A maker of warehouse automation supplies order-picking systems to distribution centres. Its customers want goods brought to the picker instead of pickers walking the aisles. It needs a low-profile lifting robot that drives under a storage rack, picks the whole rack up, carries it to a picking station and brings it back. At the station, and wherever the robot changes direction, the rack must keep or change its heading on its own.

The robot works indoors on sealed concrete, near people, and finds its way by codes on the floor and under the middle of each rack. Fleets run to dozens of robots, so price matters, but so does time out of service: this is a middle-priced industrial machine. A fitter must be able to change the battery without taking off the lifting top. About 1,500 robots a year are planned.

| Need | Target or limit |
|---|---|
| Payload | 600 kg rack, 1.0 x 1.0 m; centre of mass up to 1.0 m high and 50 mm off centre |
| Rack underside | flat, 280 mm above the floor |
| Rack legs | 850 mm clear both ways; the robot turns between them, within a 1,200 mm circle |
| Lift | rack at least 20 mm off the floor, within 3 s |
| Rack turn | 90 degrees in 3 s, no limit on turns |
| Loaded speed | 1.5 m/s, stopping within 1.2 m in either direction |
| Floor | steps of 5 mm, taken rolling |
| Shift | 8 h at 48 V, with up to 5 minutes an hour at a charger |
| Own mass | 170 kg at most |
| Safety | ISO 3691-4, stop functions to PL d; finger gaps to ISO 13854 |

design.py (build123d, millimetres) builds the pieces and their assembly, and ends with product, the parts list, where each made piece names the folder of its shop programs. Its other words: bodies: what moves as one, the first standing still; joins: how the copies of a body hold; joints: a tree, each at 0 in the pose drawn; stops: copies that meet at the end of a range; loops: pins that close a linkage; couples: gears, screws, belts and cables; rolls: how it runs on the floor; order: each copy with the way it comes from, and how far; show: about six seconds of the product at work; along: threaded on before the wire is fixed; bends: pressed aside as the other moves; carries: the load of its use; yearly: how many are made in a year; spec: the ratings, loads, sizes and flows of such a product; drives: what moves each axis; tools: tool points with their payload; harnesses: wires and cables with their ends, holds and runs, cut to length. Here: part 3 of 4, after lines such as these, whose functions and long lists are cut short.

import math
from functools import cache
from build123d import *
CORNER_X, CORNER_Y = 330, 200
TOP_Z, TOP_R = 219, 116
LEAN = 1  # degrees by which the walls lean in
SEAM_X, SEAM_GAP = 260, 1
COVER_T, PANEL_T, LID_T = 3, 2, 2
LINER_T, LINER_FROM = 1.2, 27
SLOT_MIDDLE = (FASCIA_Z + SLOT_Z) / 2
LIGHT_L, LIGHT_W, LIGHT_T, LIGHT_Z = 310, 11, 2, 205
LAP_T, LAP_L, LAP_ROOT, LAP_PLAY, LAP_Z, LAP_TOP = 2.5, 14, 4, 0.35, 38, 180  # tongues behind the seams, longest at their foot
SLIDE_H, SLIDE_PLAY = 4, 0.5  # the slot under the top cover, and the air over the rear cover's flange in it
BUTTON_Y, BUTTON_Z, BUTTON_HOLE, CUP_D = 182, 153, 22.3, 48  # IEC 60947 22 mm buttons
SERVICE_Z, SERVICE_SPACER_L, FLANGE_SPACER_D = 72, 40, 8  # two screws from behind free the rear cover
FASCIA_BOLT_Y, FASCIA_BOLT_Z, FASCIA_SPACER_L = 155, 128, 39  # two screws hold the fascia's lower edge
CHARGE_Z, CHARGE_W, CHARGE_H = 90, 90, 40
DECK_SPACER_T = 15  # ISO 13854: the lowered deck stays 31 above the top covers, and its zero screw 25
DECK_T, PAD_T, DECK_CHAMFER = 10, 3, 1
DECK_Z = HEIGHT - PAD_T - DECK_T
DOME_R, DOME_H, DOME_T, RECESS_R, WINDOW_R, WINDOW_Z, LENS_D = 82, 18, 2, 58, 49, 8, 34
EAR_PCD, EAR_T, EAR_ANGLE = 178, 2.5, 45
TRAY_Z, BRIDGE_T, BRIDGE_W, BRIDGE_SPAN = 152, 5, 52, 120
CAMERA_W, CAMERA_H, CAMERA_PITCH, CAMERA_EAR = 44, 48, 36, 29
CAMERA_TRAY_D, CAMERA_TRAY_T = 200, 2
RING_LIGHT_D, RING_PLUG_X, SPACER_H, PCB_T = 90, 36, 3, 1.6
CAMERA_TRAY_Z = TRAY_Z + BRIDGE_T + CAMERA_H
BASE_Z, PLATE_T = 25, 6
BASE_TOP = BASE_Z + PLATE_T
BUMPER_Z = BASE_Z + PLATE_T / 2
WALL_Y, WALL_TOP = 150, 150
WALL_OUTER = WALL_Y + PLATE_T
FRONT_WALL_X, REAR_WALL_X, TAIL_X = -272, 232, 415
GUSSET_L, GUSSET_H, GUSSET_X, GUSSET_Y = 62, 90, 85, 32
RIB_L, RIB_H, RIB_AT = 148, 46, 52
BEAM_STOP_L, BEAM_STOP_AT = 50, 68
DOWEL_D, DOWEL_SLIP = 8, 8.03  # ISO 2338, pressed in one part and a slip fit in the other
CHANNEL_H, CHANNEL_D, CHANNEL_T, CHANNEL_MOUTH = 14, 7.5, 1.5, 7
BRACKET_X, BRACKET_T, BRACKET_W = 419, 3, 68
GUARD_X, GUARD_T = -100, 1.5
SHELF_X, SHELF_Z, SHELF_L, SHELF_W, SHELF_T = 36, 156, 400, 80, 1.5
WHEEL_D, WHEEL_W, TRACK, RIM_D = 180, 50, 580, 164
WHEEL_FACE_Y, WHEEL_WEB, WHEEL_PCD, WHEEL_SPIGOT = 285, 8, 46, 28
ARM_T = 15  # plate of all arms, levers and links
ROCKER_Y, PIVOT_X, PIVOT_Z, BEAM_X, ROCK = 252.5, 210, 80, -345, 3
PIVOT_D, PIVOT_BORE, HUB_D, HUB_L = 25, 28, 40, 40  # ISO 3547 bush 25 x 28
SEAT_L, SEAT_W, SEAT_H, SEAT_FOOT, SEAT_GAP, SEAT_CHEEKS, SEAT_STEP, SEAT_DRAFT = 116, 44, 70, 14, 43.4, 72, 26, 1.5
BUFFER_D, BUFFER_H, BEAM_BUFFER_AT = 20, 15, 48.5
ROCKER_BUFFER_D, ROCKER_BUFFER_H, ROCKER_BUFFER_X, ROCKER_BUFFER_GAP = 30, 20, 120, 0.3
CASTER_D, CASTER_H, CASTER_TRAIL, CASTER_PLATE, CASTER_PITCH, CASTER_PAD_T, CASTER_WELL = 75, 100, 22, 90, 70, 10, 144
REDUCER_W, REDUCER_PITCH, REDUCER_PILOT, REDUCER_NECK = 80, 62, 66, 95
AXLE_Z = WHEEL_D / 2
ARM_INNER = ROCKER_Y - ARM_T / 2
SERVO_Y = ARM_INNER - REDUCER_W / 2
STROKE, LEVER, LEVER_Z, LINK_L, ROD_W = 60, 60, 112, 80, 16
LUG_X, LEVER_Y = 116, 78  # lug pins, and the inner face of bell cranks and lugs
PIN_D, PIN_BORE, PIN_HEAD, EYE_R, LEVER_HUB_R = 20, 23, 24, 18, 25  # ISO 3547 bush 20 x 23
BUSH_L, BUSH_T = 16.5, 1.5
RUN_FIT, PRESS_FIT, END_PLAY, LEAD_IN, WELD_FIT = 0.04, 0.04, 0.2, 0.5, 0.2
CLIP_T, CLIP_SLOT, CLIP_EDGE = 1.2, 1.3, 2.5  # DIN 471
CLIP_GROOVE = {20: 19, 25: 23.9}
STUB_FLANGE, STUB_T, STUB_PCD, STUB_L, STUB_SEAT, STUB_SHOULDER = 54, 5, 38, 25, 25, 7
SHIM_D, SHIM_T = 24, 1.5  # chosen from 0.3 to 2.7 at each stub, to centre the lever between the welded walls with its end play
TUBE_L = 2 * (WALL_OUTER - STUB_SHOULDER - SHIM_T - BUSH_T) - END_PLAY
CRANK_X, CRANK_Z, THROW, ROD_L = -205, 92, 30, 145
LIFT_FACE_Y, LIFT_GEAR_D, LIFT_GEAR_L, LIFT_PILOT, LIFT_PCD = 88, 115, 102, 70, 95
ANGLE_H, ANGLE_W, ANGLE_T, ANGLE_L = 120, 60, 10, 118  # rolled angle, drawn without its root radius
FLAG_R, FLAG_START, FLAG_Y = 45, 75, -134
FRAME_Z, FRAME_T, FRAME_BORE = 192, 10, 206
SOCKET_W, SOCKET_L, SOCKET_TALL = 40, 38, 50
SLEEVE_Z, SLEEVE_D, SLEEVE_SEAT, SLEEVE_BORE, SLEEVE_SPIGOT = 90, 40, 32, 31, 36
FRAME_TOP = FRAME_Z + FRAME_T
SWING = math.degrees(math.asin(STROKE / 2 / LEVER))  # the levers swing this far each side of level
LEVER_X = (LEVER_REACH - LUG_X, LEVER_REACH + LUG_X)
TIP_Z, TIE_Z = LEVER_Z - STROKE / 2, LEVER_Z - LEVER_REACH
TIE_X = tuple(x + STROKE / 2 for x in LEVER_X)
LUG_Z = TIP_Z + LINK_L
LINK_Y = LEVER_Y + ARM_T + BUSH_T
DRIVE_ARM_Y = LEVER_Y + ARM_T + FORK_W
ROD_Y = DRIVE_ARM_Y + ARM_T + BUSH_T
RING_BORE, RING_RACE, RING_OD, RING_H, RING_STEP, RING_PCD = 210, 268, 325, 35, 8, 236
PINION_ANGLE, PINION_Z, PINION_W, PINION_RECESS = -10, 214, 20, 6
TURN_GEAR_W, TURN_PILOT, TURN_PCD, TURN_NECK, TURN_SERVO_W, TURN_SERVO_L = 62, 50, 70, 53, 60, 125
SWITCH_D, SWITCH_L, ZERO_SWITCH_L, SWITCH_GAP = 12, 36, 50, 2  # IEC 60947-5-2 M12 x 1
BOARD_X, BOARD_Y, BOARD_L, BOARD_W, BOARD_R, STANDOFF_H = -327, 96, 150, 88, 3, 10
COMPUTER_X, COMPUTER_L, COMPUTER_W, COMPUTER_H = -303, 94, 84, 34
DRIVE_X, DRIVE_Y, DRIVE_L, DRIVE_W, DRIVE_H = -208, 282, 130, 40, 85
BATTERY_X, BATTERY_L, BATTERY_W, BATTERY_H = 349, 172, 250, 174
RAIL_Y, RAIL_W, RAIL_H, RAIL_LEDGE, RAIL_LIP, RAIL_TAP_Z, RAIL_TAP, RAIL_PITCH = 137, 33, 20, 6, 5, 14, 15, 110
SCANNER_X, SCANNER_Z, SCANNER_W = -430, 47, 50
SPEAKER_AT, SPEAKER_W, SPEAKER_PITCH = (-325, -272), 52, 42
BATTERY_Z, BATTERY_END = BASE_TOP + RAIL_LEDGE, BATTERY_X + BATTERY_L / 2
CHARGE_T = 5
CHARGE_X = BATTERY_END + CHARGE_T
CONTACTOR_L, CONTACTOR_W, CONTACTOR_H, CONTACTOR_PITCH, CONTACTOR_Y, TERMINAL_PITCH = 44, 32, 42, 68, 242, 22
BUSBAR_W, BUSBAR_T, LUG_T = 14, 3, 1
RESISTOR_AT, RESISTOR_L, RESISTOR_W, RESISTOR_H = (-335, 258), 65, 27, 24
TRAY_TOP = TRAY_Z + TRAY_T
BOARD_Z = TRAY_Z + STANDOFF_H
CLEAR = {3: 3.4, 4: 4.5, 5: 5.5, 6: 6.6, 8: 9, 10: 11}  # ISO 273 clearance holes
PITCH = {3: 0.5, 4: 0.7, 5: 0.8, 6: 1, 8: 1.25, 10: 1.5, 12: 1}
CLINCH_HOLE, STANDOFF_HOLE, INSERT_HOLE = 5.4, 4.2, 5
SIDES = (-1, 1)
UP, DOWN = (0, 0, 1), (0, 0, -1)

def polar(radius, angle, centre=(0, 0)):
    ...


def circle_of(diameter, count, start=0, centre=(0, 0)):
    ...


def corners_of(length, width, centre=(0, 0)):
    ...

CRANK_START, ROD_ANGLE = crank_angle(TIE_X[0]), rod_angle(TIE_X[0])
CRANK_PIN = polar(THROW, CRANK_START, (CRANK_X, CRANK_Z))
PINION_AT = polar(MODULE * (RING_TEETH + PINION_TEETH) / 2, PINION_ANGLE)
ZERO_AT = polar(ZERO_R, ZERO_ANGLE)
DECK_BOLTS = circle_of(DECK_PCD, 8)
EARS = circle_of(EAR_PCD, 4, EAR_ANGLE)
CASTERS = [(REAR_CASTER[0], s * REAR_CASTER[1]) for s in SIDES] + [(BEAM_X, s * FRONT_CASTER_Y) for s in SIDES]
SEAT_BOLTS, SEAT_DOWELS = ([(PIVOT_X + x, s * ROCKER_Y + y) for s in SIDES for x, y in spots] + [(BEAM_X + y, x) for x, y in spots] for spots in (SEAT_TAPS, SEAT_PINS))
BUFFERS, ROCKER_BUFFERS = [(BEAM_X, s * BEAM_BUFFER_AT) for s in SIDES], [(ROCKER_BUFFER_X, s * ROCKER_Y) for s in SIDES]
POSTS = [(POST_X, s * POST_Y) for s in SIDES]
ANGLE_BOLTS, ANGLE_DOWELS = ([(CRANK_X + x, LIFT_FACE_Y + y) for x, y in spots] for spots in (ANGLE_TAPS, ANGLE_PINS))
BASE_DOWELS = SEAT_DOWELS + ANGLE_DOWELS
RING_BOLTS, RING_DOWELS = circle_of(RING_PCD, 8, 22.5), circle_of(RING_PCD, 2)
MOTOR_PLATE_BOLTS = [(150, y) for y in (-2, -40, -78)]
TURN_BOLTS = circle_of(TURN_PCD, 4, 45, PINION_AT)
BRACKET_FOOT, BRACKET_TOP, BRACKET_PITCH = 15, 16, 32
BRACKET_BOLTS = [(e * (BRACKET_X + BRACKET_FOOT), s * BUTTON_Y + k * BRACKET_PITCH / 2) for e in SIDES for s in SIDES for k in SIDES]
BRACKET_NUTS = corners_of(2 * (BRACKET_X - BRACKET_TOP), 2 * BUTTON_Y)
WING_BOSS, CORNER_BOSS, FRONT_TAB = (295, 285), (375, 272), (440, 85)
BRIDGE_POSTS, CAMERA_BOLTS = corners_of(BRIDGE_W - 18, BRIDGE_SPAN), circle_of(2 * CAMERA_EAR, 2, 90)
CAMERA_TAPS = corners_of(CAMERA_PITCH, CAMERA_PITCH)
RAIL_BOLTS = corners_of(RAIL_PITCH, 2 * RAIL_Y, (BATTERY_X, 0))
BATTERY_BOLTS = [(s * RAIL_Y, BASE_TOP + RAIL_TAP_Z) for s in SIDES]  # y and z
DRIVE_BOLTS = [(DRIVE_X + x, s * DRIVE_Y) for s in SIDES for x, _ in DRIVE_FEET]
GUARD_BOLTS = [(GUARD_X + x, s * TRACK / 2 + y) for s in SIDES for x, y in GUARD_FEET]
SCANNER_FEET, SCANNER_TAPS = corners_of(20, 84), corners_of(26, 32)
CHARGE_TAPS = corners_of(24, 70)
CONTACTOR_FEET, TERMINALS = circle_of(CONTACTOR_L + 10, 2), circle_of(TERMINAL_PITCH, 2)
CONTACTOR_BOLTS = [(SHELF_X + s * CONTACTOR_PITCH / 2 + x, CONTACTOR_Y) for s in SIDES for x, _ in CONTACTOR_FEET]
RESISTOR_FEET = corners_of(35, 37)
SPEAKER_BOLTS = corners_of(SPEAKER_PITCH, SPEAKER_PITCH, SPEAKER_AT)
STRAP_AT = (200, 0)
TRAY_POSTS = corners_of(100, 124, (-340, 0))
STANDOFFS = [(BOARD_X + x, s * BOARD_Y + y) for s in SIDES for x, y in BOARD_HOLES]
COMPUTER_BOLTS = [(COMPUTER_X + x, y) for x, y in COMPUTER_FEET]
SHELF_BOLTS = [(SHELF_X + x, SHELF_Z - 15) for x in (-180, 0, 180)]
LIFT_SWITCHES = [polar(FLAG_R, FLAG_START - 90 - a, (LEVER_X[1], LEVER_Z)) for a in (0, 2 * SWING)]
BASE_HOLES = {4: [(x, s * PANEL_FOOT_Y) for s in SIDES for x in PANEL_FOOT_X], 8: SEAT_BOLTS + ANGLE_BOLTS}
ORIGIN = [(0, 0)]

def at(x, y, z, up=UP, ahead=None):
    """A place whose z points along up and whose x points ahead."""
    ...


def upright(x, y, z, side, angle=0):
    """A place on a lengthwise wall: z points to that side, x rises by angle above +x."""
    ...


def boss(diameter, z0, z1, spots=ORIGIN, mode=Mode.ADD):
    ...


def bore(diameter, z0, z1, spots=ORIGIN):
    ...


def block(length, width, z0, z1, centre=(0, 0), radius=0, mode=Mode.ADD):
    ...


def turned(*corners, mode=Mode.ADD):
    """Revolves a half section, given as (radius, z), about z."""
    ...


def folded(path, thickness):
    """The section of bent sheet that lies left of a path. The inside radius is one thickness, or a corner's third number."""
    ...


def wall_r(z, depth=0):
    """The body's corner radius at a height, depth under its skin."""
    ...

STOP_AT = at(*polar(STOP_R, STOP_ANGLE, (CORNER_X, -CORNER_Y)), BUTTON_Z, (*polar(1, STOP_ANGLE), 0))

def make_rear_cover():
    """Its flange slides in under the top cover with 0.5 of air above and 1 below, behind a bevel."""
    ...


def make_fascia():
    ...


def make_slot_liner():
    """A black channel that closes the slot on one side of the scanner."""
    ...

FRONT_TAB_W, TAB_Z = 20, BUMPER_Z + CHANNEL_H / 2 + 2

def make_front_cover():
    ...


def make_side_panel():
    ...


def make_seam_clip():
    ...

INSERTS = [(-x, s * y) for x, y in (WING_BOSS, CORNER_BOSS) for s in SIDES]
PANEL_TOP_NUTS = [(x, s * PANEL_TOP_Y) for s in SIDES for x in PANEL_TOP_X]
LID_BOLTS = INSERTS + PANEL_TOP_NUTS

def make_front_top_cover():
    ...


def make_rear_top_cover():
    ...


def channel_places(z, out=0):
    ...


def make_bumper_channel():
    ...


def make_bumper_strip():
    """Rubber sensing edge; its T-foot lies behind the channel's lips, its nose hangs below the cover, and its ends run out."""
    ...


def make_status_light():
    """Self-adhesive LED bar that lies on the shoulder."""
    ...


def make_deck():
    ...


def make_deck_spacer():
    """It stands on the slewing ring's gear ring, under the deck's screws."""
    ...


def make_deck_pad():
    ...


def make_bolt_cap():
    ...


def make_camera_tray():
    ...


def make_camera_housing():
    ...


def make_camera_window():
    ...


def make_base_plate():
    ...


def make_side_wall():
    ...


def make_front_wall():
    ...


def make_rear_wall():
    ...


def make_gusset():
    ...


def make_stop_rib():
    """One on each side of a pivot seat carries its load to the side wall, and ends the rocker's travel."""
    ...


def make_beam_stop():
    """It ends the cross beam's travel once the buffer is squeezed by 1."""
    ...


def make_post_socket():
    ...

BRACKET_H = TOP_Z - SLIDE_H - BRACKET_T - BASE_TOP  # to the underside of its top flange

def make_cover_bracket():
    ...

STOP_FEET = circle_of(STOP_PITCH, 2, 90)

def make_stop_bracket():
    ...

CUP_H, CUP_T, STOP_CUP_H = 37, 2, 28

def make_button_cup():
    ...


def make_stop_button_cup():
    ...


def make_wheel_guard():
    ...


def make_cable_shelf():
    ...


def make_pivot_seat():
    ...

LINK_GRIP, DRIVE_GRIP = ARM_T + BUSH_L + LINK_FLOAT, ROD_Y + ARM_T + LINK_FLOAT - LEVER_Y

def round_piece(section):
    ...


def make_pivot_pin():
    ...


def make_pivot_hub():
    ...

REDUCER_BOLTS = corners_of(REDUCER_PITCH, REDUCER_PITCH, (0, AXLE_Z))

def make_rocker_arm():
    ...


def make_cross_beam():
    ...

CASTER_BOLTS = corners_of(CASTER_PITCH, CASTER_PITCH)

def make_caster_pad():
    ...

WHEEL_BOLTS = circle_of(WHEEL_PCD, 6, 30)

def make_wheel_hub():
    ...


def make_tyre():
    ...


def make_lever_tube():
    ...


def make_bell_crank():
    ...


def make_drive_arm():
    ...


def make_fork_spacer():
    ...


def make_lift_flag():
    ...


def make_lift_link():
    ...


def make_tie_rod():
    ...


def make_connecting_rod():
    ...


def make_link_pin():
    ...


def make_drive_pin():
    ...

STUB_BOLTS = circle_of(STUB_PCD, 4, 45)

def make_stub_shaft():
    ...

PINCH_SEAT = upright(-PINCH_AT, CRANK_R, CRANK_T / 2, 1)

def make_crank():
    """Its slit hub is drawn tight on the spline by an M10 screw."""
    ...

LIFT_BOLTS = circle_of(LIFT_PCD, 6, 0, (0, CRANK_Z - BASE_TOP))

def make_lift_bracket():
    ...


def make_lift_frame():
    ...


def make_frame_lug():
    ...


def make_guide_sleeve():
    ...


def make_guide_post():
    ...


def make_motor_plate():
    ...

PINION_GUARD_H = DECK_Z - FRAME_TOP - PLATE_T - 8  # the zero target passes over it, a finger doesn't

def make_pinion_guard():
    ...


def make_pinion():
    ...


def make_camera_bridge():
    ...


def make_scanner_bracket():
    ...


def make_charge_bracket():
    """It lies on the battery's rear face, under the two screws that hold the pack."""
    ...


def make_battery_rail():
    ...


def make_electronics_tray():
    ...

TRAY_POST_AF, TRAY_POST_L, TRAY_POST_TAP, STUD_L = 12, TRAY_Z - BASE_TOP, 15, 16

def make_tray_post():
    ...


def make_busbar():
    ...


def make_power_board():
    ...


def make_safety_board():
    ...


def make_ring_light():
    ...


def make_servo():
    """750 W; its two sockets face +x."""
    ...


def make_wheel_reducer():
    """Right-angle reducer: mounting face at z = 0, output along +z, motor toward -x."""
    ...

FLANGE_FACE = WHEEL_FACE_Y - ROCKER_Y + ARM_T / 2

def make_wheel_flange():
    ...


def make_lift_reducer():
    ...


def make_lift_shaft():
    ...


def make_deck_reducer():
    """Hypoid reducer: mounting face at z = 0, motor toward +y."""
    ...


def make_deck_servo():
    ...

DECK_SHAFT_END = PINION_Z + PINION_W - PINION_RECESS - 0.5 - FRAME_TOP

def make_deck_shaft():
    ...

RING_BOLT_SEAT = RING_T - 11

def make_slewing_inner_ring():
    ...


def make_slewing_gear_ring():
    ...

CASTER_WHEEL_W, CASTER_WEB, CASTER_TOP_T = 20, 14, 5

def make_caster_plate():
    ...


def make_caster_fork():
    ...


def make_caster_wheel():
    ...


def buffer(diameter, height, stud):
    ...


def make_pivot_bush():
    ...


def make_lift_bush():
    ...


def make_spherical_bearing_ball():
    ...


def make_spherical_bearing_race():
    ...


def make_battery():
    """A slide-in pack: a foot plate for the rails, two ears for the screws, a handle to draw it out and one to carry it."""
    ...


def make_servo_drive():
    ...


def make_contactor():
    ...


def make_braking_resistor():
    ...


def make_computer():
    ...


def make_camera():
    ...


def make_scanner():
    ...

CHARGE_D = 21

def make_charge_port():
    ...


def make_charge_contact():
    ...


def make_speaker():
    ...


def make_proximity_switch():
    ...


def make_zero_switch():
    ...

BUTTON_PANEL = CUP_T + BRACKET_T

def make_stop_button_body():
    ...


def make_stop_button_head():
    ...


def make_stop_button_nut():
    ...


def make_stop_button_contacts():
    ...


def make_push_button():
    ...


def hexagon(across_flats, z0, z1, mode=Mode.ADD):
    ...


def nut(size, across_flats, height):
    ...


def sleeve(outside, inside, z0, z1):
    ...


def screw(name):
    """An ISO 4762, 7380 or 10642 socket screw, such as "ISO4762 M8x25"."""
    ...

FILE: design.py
def circlip(size):
    inner = CLIP_GROOVE[size] / 2
    lugs = [polar(inner + 2.1, s * 19 - 90) for s in SIDES]
    with BuildPart() as ring:
        boss(2 * inner + 4.4, 0, CLIP_T, [(0, 0.5)])
        boss(4.6, 0, CLIP_T, lugs)
        bore(2 * inner, 0, CLIP_T)
        bore(2, 0, CLIP_T, lugs)
        block(3.6, 12, 0, CLIP_T, (0, -inner), mode=Mode.SUBTRACT)
    return ring.part

def make_post_stud():
    with BuildPart() as piece:
        turned((0, -STUD_L), (1.9, -STUD_L), (2.5, 0.6 - STUD_L), (2.5, 0), (0, 0))
        hexagon(2.5, -3, 0, Mode.SUBTRACT)
    return piece.part


def hexagon_spacer(length):
    with BuildPart() as piece:
        hexagon(7, 0, length)
        boss(4, -6, 0)
        bore(4, length - 10, length)
    return piece.part


def clinch_nut(size, hole, outside, height):
    return round_piece([(size / 2, -0.9), (hole / 2, -0.9), (hole / 2, 0), (outside / 2, 0), (outside / 2, height), (size / 2, height)])


def make_clinch_nut():
    return clinch_nut(4, CLINCH_HOLE, 7.9, 2)


def make_housing_nut():
    return clinch_nut(3, STANDOFF_HOLE, 6.3, 1.5)


def dowel(length):
    r = DOWEL_D / 2
    return round_piece([(0, 0), (r - 0.8, 0), (r, 0.8), (r, length - 0.8), (r - 0.8, length), (0, length)])


def make_antistatic_strap():
    with BuildPart() as strap:
        extrude(folded([(50, 1.8 - BASE_Z), (10, 0), (-10, 0)], 2), 10, both=True)
        bore(CLEAR[4], -2, 0)
    return strap.part


# Where the copies stand. Of a pair, the left or front one comes first.

FRONT, REAR = Rot(0, 0, 180), Rot(0, 0, 0)
ENDS = (FRONT, REAR)
ACROSS = Rot(0, 0, 90)
FLIP = Rot(180, 0, 0)
TURN_SERVO_Z = FRAME_TOP - TURN_GEAR_W / 2
ZERO_FACE_Z = DECK_Z - 6 - SWITCH_GAP
SWITCH_FACE_Y = FLAG_Y - PLATE_T - SWITCH_GAP


def on_plan(spots, z, up=UP, centre=(0, 0)):
    return [at(centre[0] + x, centre[1] + y, z, up) for x, y in spots]


def lengthwise(y, thickness):
    """For a plate drawn in x and z, centred on y."""
    return upright(0, y + thickness / 2, 0, -1)


def crosswise(x, y, z, side=1):
    return at(x, y, z, (side, 0, 0), (0, side, 0))


def lifted(places, height):
    return [place * Pos(0, 0, height) for place in places]


PIVOTS = [upright(PIVOT_X, s * ROCKER_Y, PIVOT_Z, -s) for s in SIDES] + [at(BEAM_X, 0, PIVOT_Z, (1, 0, 0))]
WHEELS = [upright(0, s * WHEEL_FACE_Y, AXLE_Z, s) for s in SIDES]
REDUCERS = [upright(0, s * ARM_INNER, AXLE_Z, s) for s in SIDES]
STUBS = [upright(x, s * WALL_OUTER, LEVER_Z, s) for x in LEVER_X for s in SIDES]
LOWER_PINS = [upright(e * LUG_X, s * LEVER_Y, TIP_Z, s) for e in SIDES for s in SIDES]
UPPER_PINS = [upright(e * LUG_X, s * LEVER_Y, LUG_Z, s) for e in SIDES for s in SIDES]
TIE_PINS = [upright(x, s * LEVER_Y, TIE_Z, s) for x in TIE_X for s in SIDES]
DRIVE_PIN_AT = TIE_PINS[1]
CRANK_PIN_AT = upright(CRANK_PIN[0], DRIVE_ARM_Y, CRANK_PIN[1], 1)
CRANK_AT = upright(CRANK_X, DRIVE_ARM_Y + ARM_T, CRANK_Z, -1, CRANK_START)
LINK_PINS = LOWER_PINS + UPPER_PINS + TIE_PINS[:1] + TIE_PINS[2:] + [CRANK_PIN_AT]
CAMERAS = [at(0, 0, TRAY_Z + BRIDGE_T), at(0, 0, TRAY_Z, DOWN)]
LIGHT_SEATS = [CAMERAS[0] * Pos(0, 0, CAMERA_H + CAMERA_TRAY_T), CAMERAS[1] * Pos(0, 0, CAMERA_H)]
STOP_CUPS, PUSH_CUPS = [end * STOP_AT for end in ENDS], [end * at(BRACKET_X, BUTTON_Y, BUTTON_Z, (1, 0, 0)) for end in ENDS]
STOP_BUTTONS, PUSH_BUTTONS = lifted(STOP_CUPS, CUP_T), lifted(PUSH_CUPS, CUP_T)
STOP_BRACKETS = [end * at(BRACKET_X, -BUTTON_Y, BUTTON_Z, (1, 0, 0), (0, -1, 0)) for end in ENDS]
STOP_BOLTS = [bracket * Pos(x, y) for bracket in STOP_BRACKETS for x, y in STOP_FEET]
SERVICE_BOLTS = [at(BRACKET_X, s * BUTTON_Y, SERVICE_Z, (1, 0, 0)) for s in SIDES]
FASCIA_BOLTS = [at(-BRACKET_X, s * FASCIA_BOLT_Y, FASCIA_BOLT_Z, (-1, 0, 0)) for s in SIDES]
LAP_MIDDLE = (LAP_Z + LAP_TOP) / 2
SEAM_CLIPS = [at(e * SEAM_X, s * (CORNER_Y + wall_r(LAP_MIDDLE, PANEL_T)), LAP_MIDDLE, (0, *polar(-s, s * LEAN)), (e, 0, 0)) for s in SIDES for e in SIDES]
CONTACTORS = [Pos(SHELF_X, CONTACTOR_Y, SHELF_Z) * end * Pos(CONTACTOR_PITCH / 2, 0) for end in ENDS]
CHANNELS = [at(0, 0, BUMPER_Z, (0, 0, e), (e, 0, 0)) for e in SIDES]  # the front one is turned over: both leads lie on the left
LINER_BOLTS = [at(-BRACKET_X, s * BUTTON_Y + k * BRACKET_PITCH / 2, SLOT_MIDDLE, (-1, 0, 0)) for s in SIDES for k in SIDES]
CHARGE_AT = at(CHARGE_X, 0, CHARGE_Z, (1, 0, 0))
SWITCHES = [upright(x, SWITCH_FACE_Y, z, 1) for x, z in LIFT_SWITCHES]

SCREWS = {
    "Seat screw": ("ISO7380 M8x20", on_plan(SEAT_BOLTS, BASE_Z, DOWN)),
    "Reducer screw": ("ISO4762 M8x25", [upright(x, s * (ARM_INNER + ARM_T), z, s) for s in SIDES for x, z in REDUCER_BOLTS]),
    "Wheel screw": ("ISO4762 M8x20", [wheel * Pos(x, y, WHEEL_WEB) for wheel in WHEELS for x, y in WHEEL_BOLTS]),
    "Caster screw": ("ISO4762 M8x16", [p for caster in CASTERS for p in on_plan(CASTER_BOLTS, CASTER_H - CASTER_TOP_T, DOWN, caster)]),
    "Stub screw": ("ISO10642 M5x10", [stub * Pos(x, y, STUB_T) for stub in STUBS for x, y in STUB_BOLTS]),
    "Lift reducer screw": ("ISO10642 M8x20", [upright(CRANK_X + x, LIFT_FACE_Y + ANGLE_T, BASE_TOP + z, 1) for x, z in LIFT_BOLTS]),
    "Lift bracket screw": ("ISO7380 M8x16", on_plan(ANGLE_BOLTS, BASE_Z, DOWN)),
    "Crank screw": ("ISO4762 M10x50", [CRANK_AT * PINCH_SEAT]),
    "Ring screw": ("ISO4762 M8x25", on_plan(RING_BOLTS, FRAME_TOP + RING_BOLT_SEAT)),
    "Motor plate screw": ("ISO10642 M6x16", on_plan(MOTOR_PLATE_BOLTS, FRAME_TOP + PLATE_T)),
    "Deck reducer screw": ("ISO7380 M6x16", on_plan(TURN_BOLTS, FRAME_TOP + PLATE_T)),
    "Pinion screw": ("ISO7380 M6x12", on_plan([PINION_AT], PINION_Z + PINION_W - PINION_RECESS + 1.6)),
    "Deck screw": ("ISO10642 M8x40", on_plan(DECK_BOLTS, DECK_Z + DECK_T)),
    "Zero target screw": ("ISO4762 M6x8", on_plan([ZERO_AT], DECK_Z, DOWN)),
    "Bridge screw": ("ISO7380 M5x16", on_plan(BRIDGE_POSTS, TRAY_Z + BRIDGE_T)),
    "Camera screw": ("ISO4762 M4x16", on_plan(CAMERA_BOLTS, TRAY_Z + BRIDGE_T + 3)),
    "Ring light screw": ("ISO7380 M3x12", [seat * Pos(x, y, SPACER_H + PCB_T) for seat in LIGHT_SEATS for x, y in CAMERA_TAPS]),
    "Housing screw": ("ISO7380 M3x6", on_plan(EARS, CAMERA_TRAY_Z + CAMERA_TRAY_T + EAR_T)),
    "Scanner screw": ("ISO7380 M3x6", on_plan(SCANNER_TAPS, SCANNER_Z - GUARD_T, DOWN, (SCANNER_X, 0))),
    "Scanner bracket screw": ("ISO7380 M4x8", on_plan(SCANNER_FEET, BASE_TOP + GUARD_T, UP, (SCANNER_X, 0))),
    "Charge port screw": ("ISO10642 M4x12", [CHARGE_AT * Pos(x, y, -CHARGE_T) * FLIP for x, y in CHARGE_TAPS]),
    "Rail screw": ("ISO4762 M5x25", on_plan(RAIL_BOLTS, BASE_TOP + RAIL_H)),
    "Cover bracket screw": ("ISO7380 M4x8", on_plan(BRACKET_BOLTS, BASE_TOP + BRACKET_T)),
    "Guard screw": ("ISO7380 M4x8", on_plan(GUARD_BOLTS, BASE_TOP + GUARD_T)),
    "Shelf screw": ("ISO7380 M4x6", [upright(x, s * (WALL_OUTER + SHELF_T), z, s) for s in SIDES for x, z in SHELF_BOLTS]),
    "Drive screw": ("ISO7380 M4x8", on_plan(DRIVE_BOLTS, BASE_TOP + 3)),
    "Contactor screw": ("ISO7380 M4x8", on_plan(CONTACTOR_BOLTS, SHELF_Z + 3)),
    "Terminal screw": ("ISO7380 M5x10", [contactor * Pos(x, y, CONTACTOR_H + grip) for (x, y), grip in zip(TERMINALS, (LUG_T, BUSBAR_T)) for contactor in CONTACTORS]),
    "Resistor screw": ("ISO7380 M4x8", on_plan(RESISTOR_FEET, BASE_TOP + 3, UP, RESISTOR_AT)),
    "Stop bracket screw": ("ISO7380 M4x10", lifted(STOP_BOLTS, BRACKET_T)),
    "Battery screw": ("ISO4762 M6x20", [at(CHARGE_X, y, z, (1, 0, 0)) for y, z in BATTERY_BOLTS]),
    "Speaker screw": ("ISO7380 M3x6", on_plan(SPEAKER_BOLTS, BASE_TOP + 2)),
    "Strap screw": ("ISO7380 M4x8", on_plan([STRAP_AT], BASE_Z - 2, DOWN)),
    "Tray screw": ("ISO7380 M5x16", on_plan(TRAY_POSTS, TRAY_TOP)),
    "Computer screw": ("ISO7380 M4x8", on_plan(COMPUTER_BOLTS, TRAY_TOP + 3)),
    "Board screw": ("ISO7380 M3x6", on_plan(STANDOFFS, BOARD_Z + PCB_T)),
    "Channel screw": ("ISO7380 M3x6", [end * p for end in ENDS for p in channel_places(BUMPER_Z, CHANNEL_T)]),
    "Front cover screw": ("ISO7380 M4x16", on_plan([(-FRONT_TAB[0], s * FRONT_TAB[1]) for s in SIDES], TAB_Z + COVER_T)),
    "Rear cover screw": ("ISO7380 M4x10", [at(CORNER_X + wall_r(SERVICE_Z - 3), s * BUTTON_Y, SERVICE_Z, (1, 0, 0)) for s in SIDES]),
    "Fascia screw": ("ISO7380 M4x10", lifted(FASCIA_BOLTS, CORNER_X + wall_r(FASCIA_BOLT_Z - 3) - BRACKET_X)),
    "Liner screw": ("ISO7380 M4x8", lifted(LINER_BOLTS, LINER_T)),
    "Panel screw": ("ISO7380 M4x10", on_plan(BASE_HOLES[4], BASE_Z, DOWN)),
    "Top cover screw": ("ISO7380 M4x10", on_plan(LID_BOLTS, TOP_Z + LID_T)),
    "Top bracket screw": ("ISO7380 M4x12", on_plan(BRACKET_NUTS, TOP_Z + LID_T)),
}


def copies(piece, places):
    return [place * piece for place in places]


def screws(name):
    return copies(screw(SCREWS[name][0]), SCREWS[name][1])


if __name__ == "__main__":
    bush, servo, push_button = make_lift_bush(), make_servo(), make_push_button()
    assembly = Compound(children=[
        Pos(0, 0, BASE_Z) * make_base_plate(),  # Base plate-1
        *copies(make_side_wall(), [lengthwise(s * (WALL_Y + PLATE_T / 2), PLATE_T) for s in SIDES]),  # Side wall
        crosswise(FRONT_WALL_X, 0, BASE_TOP) * make_front_wall(),  # Front wall-1
        crosswise(REAR_WALL_X, 0, BASE_TOP) * make_rear_wall(),  # Rear wall-1
        *copies(make_gusset(), [crosswise(GUSSET_X - s * PLATE_T / 2, s * WALL_OUTER, BASE_TOP, s) for s in SIDES]),  # Gusset
        *copies(make_gusset(), [upright(FRONT_WALL_X, k * GUSSET_Y - PLATE_T / 2, BASE_TOP, 1, 180) for k in SIDES]),  # Gusset
        *copies(make_stop_rib(), [crosswise(PIVOT_X + k * RIB_AT - s * PLATE_T / 2, s * WALL_OUTER, BASE_TOP, s) for s in SIDES for k in SIDES]),  # Stop rib
        *copies(make_beam_stop(), [Pos(BEAM_X, 0, BASE_TOP) * lengthwise(s * BEAM_STOP_AT, PLATE_T) for s in SIDES]),  # Beam stop
        *copies(make_post_socket(), [Pos(*post, BASE_TOP) * end for post, end in zip(POSTS, ENDS)]),  # Post socket
        *copies(dowel(16), on_plan(BASE_DOWELS, BASE_Z)),  # Base dowel
        *copies(make_pivot_seat(), [Pos(PIVOT_X, s * ROCKER_Y, BASE_TOP) for s in SIDES] + [Pos(BEAM_X, 0, BASE_TOP) * ACROSS]),  # Pivot seat
        *copies(make_pivot_pin(), lifted(PIVOTS, -SEAT_CHEEKS / 2)),  # Pivot pin
        *copies(circlip(PIVOT_D), lifted(PIVOTS, SEAT_CHEEKS / 2 + END_PLAY)),  # Pivot circlip
        *copies(make_pivot_hub(), PIVOTS),  # Pivot hub
        *copies(make_pivot_bush(), lifted([p * turn for p in PIVOTS for turn in (Rot(), FLIP)], HUB_L / 2)),  # Pivot bush
        *copies(buffer(BUFFER_D, BUFFER_H, 6), on_plan(BUFFERS, BASE_TOP)),  # Buffer
        *copies(buffer(ROCKER_BUFFER_D, ROCKER_BUFFER_H, 8), on_plan(ROCKER_BUFFERS, BASE_TOP)),  # Rocker buffer
        *copies(make_rocker_arm(), [lengthwise(s * ROCKER_Y, ARM_T) for s in SIDES]),  # Rocker arm
        crosswise(BEAM_X - ARM_T / 2, 0, 0) * make_cross_beam(),  # Cross beam-1
        *copies(make_caster_pad(), on_plan(CASTERS, CASTER_H)),  # Caster pad
        *copies(make_caster_plate(), on_plan(CASTERS, 0)),  # Caster plate
        *copies(make_caster_fork(), on_plan(CASTERS, 0)),  # Caster fork
        *copies(make_caster_wheel(), [upright(x + CASTER_TRAIL, y + s * ((CASTER_WEB + CASTER_WHEEL_W) / 2 + 0.1), CASTER_D / 2, s) for x, y in CASTERS for s in SIDES]),  # Caster wheel
        *copies(make_wheel_reducer(), REDUCERS),  # Wheel reducer
        *copies(make_wheel_flange(), REDUCERS),  # Wheel flange
        *copies(servo, [at(-REDUCER_NECK, s * SERVO_Y, AXLE_Z, (-1, 0, 0)) for s in SIDES]),  # Wheel servo
        *copies(make_wheel_hub(), WHEELS),  # Wheel hub
        *copies(make_tyre(), WHEELS),  # Tyre
        *copies(make_lever_tube(), [upright(x, 0, LEVER_Z, 1) for x in LEVER_X]),  # Lever tube
        *copies(make_bell_crank(), [upright(x, s * (LEVER_Y + ARM_T), LEVER_Z, -s, 225 + SWING - s * 45) for x in LEVER_X for s in SIDES]),  # Bell crank
        upright(LEVER_X[0], LEVER_Y + ARM_T, LEVER_Z, 1) * make_fork_spacer(),  # Fork spacer-1
        upright(LEVER_X[0], DRIVE_ARM_Y + ARM_T, LEVER_Z, -1, SWING - 90) * make_drive_arm(),  # Drive arm-1
        upright(LEVER_X[1], FLAG_Y, LEVER_Z, -1, FLAG_START - 90) * make_lift_flag(),  # Lift flag-1
        *copies(bush, lifted(STUBS, TUBE_L / 2 - WALL_OUTER)),  # Lever bush
        *copies(make_stub_shaft(), STUBS),  # Stub shaft
        *copies(sleeve(SHIM_D, PIN_D + 0.1, -SHIM_T, 0), lifted(STUBS, -STUB_SHOULDER)),  # Lever shim
        *copies(make_lift_link(), [upright(e * LUG_X, s * (LINK_Y + ARM_T), TIP_Z, -s, 90) for e in SIDES for s in SIDES]),  # Lift link
        *copies(bush, [p * FLIP for p in lifted(LOWER_PINS + UPPER_PINS, ARM_T + BUSH_T)]),  # Link bush
        *copies(make_tie_rod(), [Pos(TIE_X[0], 0, TIE_Z) * lengthwise(s * (LINK_Y + ARM_T / 2), ARM_T) for s in SIDES]),  # Tie rod
        *copies(bush, [p * FLIP for p in lifted(TIE_PINS, ARM_T + BUSH_T)]),  # Tie rod bush
        upright(CRANK_PIN[0], ROD_Y + ARM_T, CRANK_PIN[1], -1, ROD_ANGLE) * make_connecting_rod(),  # Connecting rod-1
        upright(TIE_X[0], ROD_Y, TIE_Z, -1) * bush,  # Rod bush-1
        CRANK_PIN_AT * Pos(0, 0, ARM_T + BUSH_L / 2) * make_spherical_bearing_race(),  # Spherical bearing race-1
        CRANK_PIN_AT * Pos(0, 0, ARM_T + BUSH_L / 2) * make_spherical_bearing_ball(),  # Spherical bearing ball-1
        *copies(make_link_pin(), LINK_PINS),  # Link pin
        DRIVE_PIN_AT * make_drive_pin(),  # Drive pin-1
        *copies(circlip(PIN_D), lifted(LINK_PINS, LINK_GRIP + END_PLAY) + lifted([DRIVE_PIN_AT], DRIVE_GRIP + END_PLAY)),  # Link circlip
        CRANK_AT * make_crank(),  # Crank-1
        Pos(CRANK_X, LIFT_FACE_Y, BASE_TOP) * make_lift_bracket(),  # Lift bracket-1
        upright(CRANK_X, LIFT_FACE_Y, CRANK_Z, 1) * make_lift_reducer(),  # Lift reducer-1
        upright(CRANK_X, LIFT_FACE_Y, CRANK_Z, 1, CRANK_START) * make_lift_shaft(),  # Lift shaft-1
        upright(CRANK_X, LIFT_FACE_Y - LIFT_GEAR_L, CRANK_Z, -1, 90) * servo,  # Lift servo-1
        *copies(make_guide_post(), on_plan(POSTS, BASE_TOP + SOCKET_TALL)),  # Guide post
        Pos(0, 0, FRAME_Z) * make_lift_frame(),  # Lift frame-1
        *copies(make_frame_lug(), [upright(e * LUG_X, s * (LEVER_Y + ARM_T), LUG_Z, -s, 90 - s * 90) for e in SIDES for s in SIDES]),  # Frame lug
        *copies(make_guide_sleeve(), on_plan(POSTS, SLEEVE_Z)),  # Guide sleeve
        *copies(bush, on_plan(POSTS, SLEEVE_Z, DOWN) + on_plan(POSTS, SLEEVE_Z + SLEEVE_SEAT)),  # Guide bush
        *copies(dowel(20), on_plan(RING_DOWELS, FRAME_Z)),  # Dowel
        Pos(0, 0, FRAME_TOP) * make_slewing_inner_ring(),  # Slewing inner ring-1
        Pos(0, 0, FRAME_TOP) * make_slewing_gear_ring(),  # Slewing gear ring-1
        Pos(0, 0, FRAME_TOP) * make_motor_plate(),  # Motor plate-1
        upright(*PINION_AT, FRAME_TOP + PLATE_T + PINION_GUARD_H / 2, 1) * make_pinion_guard(),  # Pinion guard-1
        Pos(*PINION_AT, FRAME_TOP) * make_deck_reducer(),  # Deck reducer-1
        upright(PINION_AT[0], PINION_AT[1] + TURN_NECK, TURN_SERVO_Z, 1, 180) * make_deck_servo(),  # Deck servo-1
        Pos(*PINION_AT, FRAME_TOP) * Rot(0, 0, PINION_ANGLE) * make_deck_shaft(),  # Deck shaft-1
        Pos(*PINION_AT, PINION_Z) * Rot(0, 0, PINION_ANGLE) * make_pinion(),  # Pinion-1
        Pos(*PINION_AT, PINION_Z + PINION_W - PINION_RECESS) * sleeve(18, 6.4, 0, 1.6),  # Pinion washer-1
        *copies(make_proximity_switch(), SWITCHES),  # Proximity switch
        Pos(*ZERO_AT, ZERO_FACE_Z) * make_zero_switch(),  # Zero switch-1
        *copies(nut(SWITCH_D, 17, 4), [upright(x, -WALL_OUTER, z, -1) for x, z in LIFT_SWITCHES] + on_plan([ZERO_AT], FRAME_TOP + PLATE_T)),  # Switch nut
        Pos(0, 0, DECK_Z - DECK_SPACER_T) * make_deck_spacer(),  # Deck spacer-1
        Pos(0, 0, DECK_Z) * make_deck(),  # Deck-1
        Pos(0, 0, DECK_Z + DECK_T) * make_deck_pad(),  # Deck pad-1
        *copies(make_bolt_cap(), on_plan(DECK_BOLTS, DECK_Z + DECK_T)),  # Bolt cap
        Pos(0, 0, TRAY_Z) * make_camera_bridge(),  # Camera bridge-1
        *copies(make_camera(), CAMERAS),  # Camera
        *copies(nut(4, 7, 3.2), on_plan(CAMERA_BOLTS, TRAY_Z - 3, DOWN)),  # Camera nut
        Pos(0, 0, CAMERA_TRAY_Z) * make_camera_tray(),  # Camera tray-1
        *copies(make_housing_nut(), on_plan(EARS, CAMERA_TRAY_Z, DOWN)),  # Housing nut
        *copies(sleeve(6, 3.2, 0, SPACER_H), [seat * Pos(x, y) for seat in LIGHT_SEATS for x, y in CAMERA_TAPS]),  # Spacer
        *copies(make_ring_light(), lifted(LIGHT_SEATS, SPACER_H)),  # Ring light
        Pos(0, 0, CAMERA_TRAY_Z + CAMERA_TRAY_T) * Rot(0, 0, EAR_ANGLE) * make_camera_housing(),  # Camera housing-1
        Pos(0, 0, CAMERA_TRAY_Z + CAMERA_TRAY_T + WINDOW_Z) * make_camera_window(),  # Camera window-1
        Pos(SCANNER_X, 0, BASE_TOP) * ACROSS * make_scanner_bracket(),  # Scanner bracket-1
        Pos(SCANNER_X, 0, SCANNER_Z) * make_scanner(),  # Scanner-1
        crosswise(CHARGE_X, 0, 0, -1) * make_charge_bracket(),  # Charge bracket-1
        CHARGE_AT * make_charge_port(),  # Charge port-1
        *copies(make_charge_contact(), [CHARGE_AT * Pos(0, s * 22, CHARGE_D - 6) for s in SIDES]),  # Charge contact
        *copies(make_battery_rail(), [Pos(BATTERY_X, s * RAIL_Y, BASE_TOP) * end for s, end in zip(SIDES, ENDS)]),  # Battery rail
        Pos(BATTERY_X, 0, BATTERY_Z) * make_battery(),  # Battery-1
        *copies(make_servo_drive(), [Pos(DRIVE_X, s * DRIVE_Y, BASE_TOP) for s in SIDES]),  # Servo drive
        *copies(make_contactor(), CONTACTORS),  # Contactor
        *copies(make_clinch_nut(), on_plan(CONTACTOR_BOLTS, SHELF_Z - SHELF_T, DOWN)),  # Contactor nut
        Pos(SHELF_X, CONTACTOR_Y, SHELF_Z + CONTACTOR_H) * make_busbar(),  # Busbar-1
        Pos(*RESISTOR_AT, BASE_TOP) * make_braking_resistor(),  # Braking resistor-1
        Pos(*SPEAKER_AT, BASE_TOP) * make_speaker(),  # Speaker-1
        Pos(*STRAP_AT, BASE_Z) * make_antistatic_strap(),  # Antistatic strap-1
        *copies(make_tray_post(), on_plan(TRAY_POSTS + BRIDGE_POSTS, BASE_TOP)),  # Tray post
        *copies(make_post_stud(), on_plan(TRAY_POSTS + BRIDGE_POSTS, BASE_Z + STUD_L)),  # Post stud
        Pos(0, 0, TRAY_Z) * make_electronics_tray(),  # Electronics tray-1
        *copies(sleeve(STANDOFF_HOLE, 3, 0, STANDOFF_H), on_plan(STANDOFFS, TRAY_Z)),  # Standoff
        *copies(make_clinch_nut(), on_plan(COMPUTER_BOLTS, TRAY_Z, DOWN)),  # Computer nut
        Pos(BOARD_X, -BOARD_Y, BOARD_Z) * make_safety_board(),  # Safety board-1
        Pos(BOARD_X, BOARD_Y, BOARD_Z) * make_power_board(),  # Power board-1
        Pos(COMPUTER_X, 0, TRAY_TOP) * make_computer(),  # Computer-1
        *copies(make_cable_shelf(), [Pos(SHELF_X, s * WALL_OUTER, SHELF_Z) * Rot(0, 0, s * 90) for s in SIDES]),  # Cable shelf
        *copies(make_wheel_guard(), [Pos(GUARD_X, s * TRACK / 2, BASE_TOP) for s in SIDES]),  # Wheel guard
        *copies(make_cover_bracket(), [Pos(e * BRACKET_X, s * BUTTON_Y, BASE_TOP) * end for e, end in zip(SIDES, ENDS) for s in SIDES]),  # Cover bracket
        *copies(make_stop_bracket(), STOP_BRACKETS),  # Stop bracket
        *copies(make_clinch_nut(), [p * FLIP for p in lifted(STOP_BOLTS, -BRACKET_T)]),  # Stop bracket nut
        *copies(make_stop_button_cup(), STOP_CUPS),  # Stop button cup
        *copies(make_button_cup(), PUSH_CUPS),  # Push button cup
        *copies(make_stop_button_body(), STOP_BUTTONS),  # Stop button body
        *copies(make_stop_button_head(), STOP_BUTTONS),  # Stop button head

        *copies(make_stop_button_nut(), lifted(STOP_BUTTONS, -BRACKET_T)),  # Stop button nut
        *copies(make_stop_button_contacts(), STOP_BUTTONS),  # Stop button contacts
        PUSH_BUTTONS[0] * push_button,  # Reset button-1
        PUSH_BUTTONS[1] * push_button,  # Power button-1
        *copies(nut(22, 25, 3), lifted(PUSH_BUTTONS, -BUTTON_PANEL - 3)),  # Push button nut
        *copies(make_bumper_channel(), CHANNELS),  # Bumper channel
        *copies(make_bumper_strip(), lifted(ENDS, BUMPER_Z)),  # Bumper strip
        *copies(make_side_panel(), [Rot(0, 0, s * 90) for s in SIDES]),  # Side panel
        *copies(make_seam_clip(), SEAM_CLIPS),  # Seam clip
        FRONT * make_front_cover(),  # Front cover-1
        *copies(make_slot_liner(), [at(0, 0, SLOT_MIDDLE, (0, 0, -s), (-1, 0, 0)) for s in SIDES]),  # Slot liner
        *copies(make_clinch_nut(), [p * FLIP for p in lifted(LINER_BOLTS, -BRACKET_T)]),  # Liner nut
        FRONT * make_fascia(),  # Fascia-1
        FRONT * Pos(CORNER_X + wall_r(LIGHT_Z), 0, LIGHT_Z) * make_status_light(),  # Status light-1
        REAR * make_rear_cover(),  # Rear cover-1
        *copies(hexagon_spacer(FASCIA_SPACER_L), FASCIA_BOLTS),  # Fascia spacer
        *copies(hexagon_spacer(SERVICE_SPACER_L), SERVICE_BOLTS),  # Cover spacer
        *copies(make_clinch_nut(), [p * FLIP for p in lifted(FASCIA_BOLTS + SERVICE_BOLTS, -BRACKET_T)]),  # Cover spacer nut
        *copies(sleeve(FLANGE_SPACER_D, 4.3, 0, SLIDE_H), on_plan(BRACKET_NUTS[2:], TOP_Z - SLIDE_H)),  # Flange spacer
        *copies(sleeve(INSERT_HOLE, 4, -6, 0), on_plan(INSERTS, TOP_Z)),  # Insert
        *copies(make_clinch_nut(), on_plan(BRACKET_NUTS, BASE_TOP + BRACKET_H, DOWN)),  # Bracket nut
        *copies(make_clinch_nut(), on_plan(PANEL_TOP_NUTS, TOP_Z - PANEL_T, DOWN) + on_plan(BASE_HOLES[4], BASE_TOP + PANEL_T)),  # Panel nut
        Pos(0, 0, TOP_Z) * make_front_top_cover(),  # Front top cover-1
        Pos(0, 0, TOP_Z) * make_rear_top_cover(),  # Rear top cover-1
        *screws("Seat screw"),  # Seat screw
        *screws("Reducer screw"),  # Reducer screw
        *screws("Wheel screw"),  # Wheel screw
        *screws("Caster screw"),  # Caster screw
        *screws("Stub screw"),  # Stub screw
        *screws("Lift reducer screw"),  # Lift reducer screw
        *screws("Lift bracket screw"),  # Lift bracket screw
        *screws("Crank screw"),  # Crank screw
        *screws("Ring screw"),  # Ring screw
        *screws("Motor plate screw"),  # Motor plate screw
        *screws("Deck reducer screw"),  # Deck reducer screw
        *screws("Pinion screw"),  # Pinion screw
        *screws("Deck screw"),  # Deck screw
        *screws("Zero target screw"),  # Zero target screw
        *screws("Bridge screw"),  # Bridge screw
        *screws("Camera screw"),  # Camera screw
        *screws("Ring light screw"),  # Ring light screw
        *screws("Housing screw"),  # Housing screw
        *screws("Scanner screw"),  # Scanner screw
        *screws("Scanner bracket screw"),  # Scanner bracket screw
        *screws("Charge port screw"),  # Charge port screw
        *screws("Rail screw"),  # Rail screw
        *screws("Cover bracket screw"),  # Cover bracket screw
        *screws("Guard screw"),  # Guard screw
        *screws("Shelf screw"),  # Shelf screw
        *screws("Drive screw"),  # Drive screw
        *screws("Contactor screw"),  # Contactor screw
        *screws("Terminal screw"),  # Terminal screw
        *screws("Resistor screw"),  # Resistor screw
        *screws("Stop bracket screw"),  # Stop bracket screw
        *screws("Battery screw"),  # Battery screw
        *screws("Speaker screw"),  # Speaker screw
        *screws("Strap screw"),  # Strap screw
        *screws("Tray screw"),  # Tray screw
        *screws("Computer screw"),  # Computer screw
        *screws("Board screw"),  # Board screw
        *screws("Channel screw"),  # Channel screw
        *screws("Front cover screw"),  # Front cover screw
        *screws("Rear cover screw"),  # Rear cover screw
        *screws("Fascia screw"),  # Fascia screw
        *screws("Liner screw"),  # Liner screw
        *screws("Panel screw"),  # Panel screw
        *screws("Top cover screw"),  # Top cover screw
        *screws("Top bracket screw"),  # Top bracket screw
    ])


# The product's lists

def ids(name, first, last=None):
    """Copies first to last, or 1 to first."""
    return [f"{name}-{k}" for k in (range(first, last + 1) if last else range(1, first + 1))]


def every(name):
    return ids(name, len(SCREWS[name][1]))


def numbered(k, *names):
    return [f"{name}-{k}" for name in names]


def made(material, finish, *names):
    return {name: {"folder": name.lower().replace(" ", "_"), "material": material, "finish": finish} for name in names}


def bought(name, material, finish, grams, threads=None):
    return {"bought": name, "material": material, "finish": finish, "grams": grams, **({"threads": threads} if threads else {})}


def thread(size, z0, z1, spots=ORIGIN, male=False, pitch=None):
    return [{"male": male, "d": size, "pitch": pitch or PITCH[size], "from": [x, y, z0], "to": [x, y, z1]} for x, y in spots]


def hinge(name, on, place, axis, **more):
    return {"name": name, "type": "hinge", "on": on, "moves": name, "at": list(place), "axis": list(axis), **more}


def put(names, way=UP, travel=260):
    return {"put": [names] if isinstance(names, str) else names, "from": list(way), "travel": travel}


def fasten(names, way=UP):
    return put(names, way, 30)


def group(name, first, *steps):
    return {"group": name, "steps": [{"put": [first] if isinstance(first, str) else first}, *steps]}


X, Y, Z = (1, 0, 0), (0, 1, 0), UP
AHEAD, BEHIND, LEFT, RIGHT = (-1, 0, 0), X, (0, -1, 0), Y
HANDS = (("left", -1, 1), ("right", 1, 2))  # name, side, number of the copy
LINKS = ("front left link", "front right link", "rear left link", "rear right link")
CASTER_ARMS = ("left rocker", "right rocker", "cross beam", "cross beam")
ORANGE, GREY, BLACK = "#ff8638 paint", "#45474c paint", "#25262a paint"
WHEEL_DRIVE = "AGV servo gearmotor 48 V 750 W, 24 V brake, 17-bit encoder, right-angle reducer 15:1, flange output for 5 kN"
LIFT_DRIVE = "servo gearmotor 48 V 750 W, 24 V brake, absolute encoder, planetary reducer 160:1, 330 N m, splined shaft DIN 5480 W30 for 10 kN"
DECK_DRIVE = "servo gearmotor 48 V 400 W, 24 V brake, 17-bit encoder, hypoid reducer 20:1, keyed shaft 14"
SLEWING_RING = "sealed four-point slewing bearing 210 x 354 x 35, outer gear module 2, 175 teeth"
TWIN_CASTER = "AGV twin-wheel swivel castor 75 x 20 polyurethane, plate 90 x 90, height 100, 300 kg"
SPHERICAL = "spherical plain bearing GE20C, 20 x 35 x 16"
STOP_BUTTON = "emergency stop button 22 mm, 30 mm head, twist release, 2 NC"
CHARGE_PORT = "AGV charging contact block, 2 poles, 60 V 30 A, with leads"
LIFT_BUSH = bought("flanged composite bush 20 x 23 x 16.5, flange 30", "mild steel strip with sintered bronze and PTFE lining", "tin-plated steel", 16)

PIECES = {
    **made("structural steel S355", GREY, "Base plate", "Side wall", "Front wall", "Rear wall", "Gusset", "Stop rib", "Beam stop", "Post socket", "Lift bracket"),
    **made("structural steel S355", BLACK, "Rocker arm", "Cross beam", "Pivot hub", "Caster pad", "Lift frame", "Frame lug", "Guide sleeve"),
    **made("structural steel S355", "zinc steel", "Lever tube", "Bell crank", "Fork spacer", "Drive arm", "Lift flag", "Lift link", "Tie rod", "Connecting rod", "Motor plate"),
    **made("alloy steel 42CrMo4", "blackened steel", "Pivot pin", "Link pin", "Drive pin", "Stub shaft", "Guide post", "Crank", "Pinion"),
    **made("ductile iron", GREY, "Pivot seat", "Wheel hub"),
    **made("TPU", "#e0661c plastic", "Tyre"),
    **made("aluminium 6061-T6", "#3a3b3f paint", "Deck"),
    **made("rubber NBR", "#2e2f32 rubber", "Deck pad"),
    **made("rubber NBR", "#444549 rubber", "Bolt cap"),
    **made("aluminium 5052-H32", "aluminium", "Camera bridge", "Electronics tray", "Charge bracket"),
    **made("aluminium 5052-H32", "#17181a paint", "Camera tray", "Slot liner", "Front top cover", "Rear top cover"),
    **made("aluminium 6061-T6", "aluminium", "Tray post", "Deck spacer"),
    **made("aluminium 6063-T6", "aluminium", "Bumper channel", "Battery rail"),
    **made("PC", "#141517 plastic", "Camera housing"),
    **made("acrylic", "clear", "Camera window"),
    **made("steel DC01", "zinc steel", "Scanner bracket", "Cable shelf", "Wheel guard"),
    **made("mild steel S235", "zinc steel", "Cover bracket", "Stop bracket", "Pinion guard"),
    **made("copper", "tin-plated copper", "Busbar"),
    **made("aluminium 5052-H32", ORANGE, "Side panel", "Seam clip"),
    **made("PC-ABS", ORANGE, "Front cover", "Rear cover"),
    **made("PC-ABS", GREY, "Fascia"),
    **made("FR4", "green", "Power board", "Safety board"),
    **made("FR4", "black", "Ring light"),
    **made("ABS", "yellow plastic", "Stop button cup"),
    "Push button cup": {"folder": "button_cup", "material": "ABS", "finish": "black plastic"},
    "Wheel servo": bought(WHEEL_DRIVE, "aluminium", "black paint", 2800),
    "Wheel reducer": bought(WHEEL_DRIVE, "aluminium", "aluminium", 2300, thread(8, 0, -16, corners_of(REDUCER_PITCH, REDUCER_PITCH))),
    "Wheel flange": bought(WHEEL_DRIVE, "steel", "steel", 700, thread(8, FLANGE_FACE, FLANGE_FACE - 13.5, WHEEL_BOLTS)),
    "Lift servo": bought(LIFT_DRIVE, "aluminium", "black paint", 2800),
    "Lift reducer": bought(LIFT_DRIVE, "steel", "steel", 5000, thread(8, 0, -16, circle_of(LIFT_PCD, 6))),
    "Lift shaft": bought(LIFT_DRIVE, "steel", "steel", 430),
    "Deck servo": bought(DECK_DRIVE, "aluminium", "black paint", 1500),
    "Deck reducer": bought(DECK_DRIVE, "aluminium", "aluminium", 1100, thread(6, 0, -14, circle_of(TURN_PCD, 4, 45))),
    "Deck shaft": bought(DECK_DRIVE, "steel", "steel", 105, thread(6, DECK_SHAFT_END, DECK_SHAFT_END - 14)),
    "Slewing inner ring": bought(SLEWING_RING, "alloy steel 42CrMo4", "blackened steel", 4400),
    "Slewing gear ring": bought(SLEWING_RING, "alloy steel 42CrMo4", "blackened steel", 7100, thread(8, RING_H, RING_H - 20, DECK_BOLTS)),
    "Caster plate": bought(TWIN_CASTER, "steel", "zinc steel", 400),
    "Caster fork": bought(TWIN_CASTER, "steel", "zinc steel", 450),
    "Caster wheel": bought(TWIN_CASTER, "polyurethane", "#e0661c plastic", 120),
    "Buffer": bought("rubber stop buffer 20 x 15, stud M6 x 6", "rubber NR", "black rubber", 12, thread(6, 0, -PLATE_T, male=True)),
    "Rocker buffer": bought("rubber stop buffer 30 x 20, 55 Shore A, stud M8 x 6", "rubber NR", "black rubber", 28, thread(8, 0, -PLATE_T, male=True)),
    "Lever shim": bought("shim ring 20 x 24 x 1.5, steel, thickness chosen at assembly", "steel", "steel", 1.6),
    "Pivot bush": {**LIFT_BUSH, "bought": "flanged composite bush 25 x 28 x 16.5, flange 35", "grams": 20},
    **{name: LIFT_BUSH for name in ("Lever bush", "Link bush", "Tie rod bush", "Rod bush", "Guide bush")},
    "Spherical bearing race": bought(SPHERICAL, "bearing steel 100Cr6", "steel", 32),
    "Spherical bearing ball": bought(SPHERICAL, "bearing steel 100Cr6", "chrome", 34),
    "Pivot circlip": {**bought("shaft circlip DIN 471 25 x 1.2, groove 23.9 x 1.3", "spring steel", "blackened spring steel", 1.9), "flexible": True},
    "Link circlip": {**bought("shaft circlip DIN 471 20 x 1.2, groove 19 x 1.3", "spring steel", "blackened spring steel", 1.3), "flexible": True},
    "Pinion washer": bought("large or penny washer ISO7093 M6, 18 x 1.6, zinc steel", "steel", "zinc steel", 3),
    "Spacer": bought("round spacer M3 x 3, bore 3.2, outside 6, nylon", "PA6", "black plastic", 0.1),
    "Flange spacer": bought("round spacer M4 x 4, bore 4.3, outside 8, steel", "steel", "zinc steel", 1.1),
    **{name: bought(f"hexagon spacer M4 x {length}, male and female, 7 across flats", "steel", "zinc steel", 13, thread(4, 0, -6, male=True) + thread(4, length, length - 10))
       for name, length in (("Cover spacer", SERVICE_SPACER_L), ("Fascia spacer", FASCIA_SPACER_L))},
    "Battery": bought("LiFePO4 battery pack 48 V 30 Ah with BMS protection for 60 A (120 A for 10 s), 63 A fuse, 5 A fused auxiliary output, thermistors, CAN and switched charge input",
                      "steel", "#2f4f7f paint", 14000),
    "Servo drive": bought("dual-axis servo drive 48 V, 2 x 20 A (40 A peak), CANopen, STO, quick-stop input, brake outputs, braking chopper", "aluminium", "black paint", 600),
    "Contactor": bought("sealed DC contactor 48 V 100 A with mirror contact, coil 24 V 4.5 W, M5 terminals", "PBT-GF30", "black plastic", 170, thread(5, CONTACTOR_H, CONTACTOR_H - 11, TERMINALS)),
    "Braking resistor": bought("aluminium-housed braking resistor 1.8 ohm, 100 W, with leads", "aluminium", "aluminium", 115),
    "Computer": bought("fanless navigation computer 24 V 15 W with Wi-Fi, IMU, CAN, audio and three PoE ports", "aluminium", "aluminium", 380),
    "Camera": bought("code-reading camera, PoE 4 W, with lens and 12 V light output", "aluminium", "#2c2d30 paint", 150, thread(3, CAMERA_H, CAMERA_H - 10, CAMERA_TAPS)),
    "Scanner": bought("laser scanner 24 V 4 W, 10 m, Ethernet, one warning output and two stop outputs, with leads", "PC", "black plastic", 130, thread(3, 0, 7, SCANNER_TAPS)),
    "Charge port": bought(CHARGE_PORT, "PA6", "black plastic", 150, thread(4, 0, 10, CHARGE_TAPS)),
    "Charge contact": bought(CHARGE_PORT, "copper", "copper", 24),
    "Speaker": bought("voice alarm loudspeaker, square flange 52, 8 ohm, 3 W, with lead", "steel", "zinc steel", 106),
    "Proximity switch": bought("inductive proximity switch M12 x 1, 4 mm, PNP, 24 V, with lead", "brass", "nickel", 25, thread(SWITCH_D, 0, 3 - SWITCH_L, male=True)),
    "Zero switch": bought("inductive proximity switch M12 x 1, 50 long, 4 mm, PNP, 24 V, with lead", "brass", "nickel", 34, thread(SWITCH_D, 0, 3 - ZERO_SWITCH_L, male=True)),
    "Switch nut": bought("sensor lock nut M12 x 1, 17 across flats", "brass", "nickel", 4, thread(SWITCH_D, 0, 4)),
    "Stop button body": bought(STOP_BUTTON, "PA6", "black plastic", 14, thread(22, -13, -0.5, male=True, pitch=1.5)),
    "Stop button head": bought(STOP_BUTTON, "PA6", "red plastic", 9),
    "Stop button nut": bought(STOP_BUTTON, "PA6", "grey plastic", 4, thread(22, -8, -2, pitch=1.5)),
    "Stop button contacts": bought(STOP_BUTTON, "PA6", "grey plastic", 28),
    "Reset button": bought("panel push button 22 mm, momentary, flush, 5 A, with lead", "stainless steel 304", "stainless steel", 34, thread(22, 0, -16, male=True, pitch=1)),
    "Power button": bought("panel push button 22 mm, latching, flush, 5 A, with lead", "stainless steel 304", "stainless steel", 34, thread(22, 0, -16, male=True, pitch=1)),
    "Push button nut": bought("panel nut M22 x 1, 25 across flats", "brass", "nickel", 5, thread(22, 0, 3, pitch=1)),
    "Bumper strip": bought("safety edge 14 x 12 with T-foot, 8k2 end resistor and lead, 870 long", "rubber EPDM", "#3a3b3f rubber", 150),
    "Status light": bought("self-adhesive LED bar 310 x 11, red, 24 V 2 W", "PC", "#f50a1e plastic", 12),
    "Antistatic strap": bought("antistatic earthing strap 20 x 2, conductive rubber", "rubber", "black rubber", 4),
    "Post stud": {"bought": f"ISO4026 M5x{STUD_L}"},
    "Dowel": {"bought": "ISO2338 8x20"},
    "Base dowel": {"bought": "ISO2338 8x16"},
    "Camera nut": {"bought": "ISO4032 M4"},
    "Standoff": {"bought": "STANDOFF M3x10"},
    "Insert": {"bought": "INSERT M4x6"},
    "Housing nut": {"bought": "CLINCH M3"},
    **{name: {"bought": "CLINCH M4"} for name in ("Bracket nut", "Liner nut", "Panel nut", "Computer nut", "Contactor nut", "Stop bracket nut", "Cover spacer nut")},
    **{name: {"bought": size} for name, (size, _) in SCREWS.items()},
}

ROCKING = {"range": [-ROCK, ROCK], "holds_by": "load"}  # the floor moves the arms, against their buffers and then onto steel stops
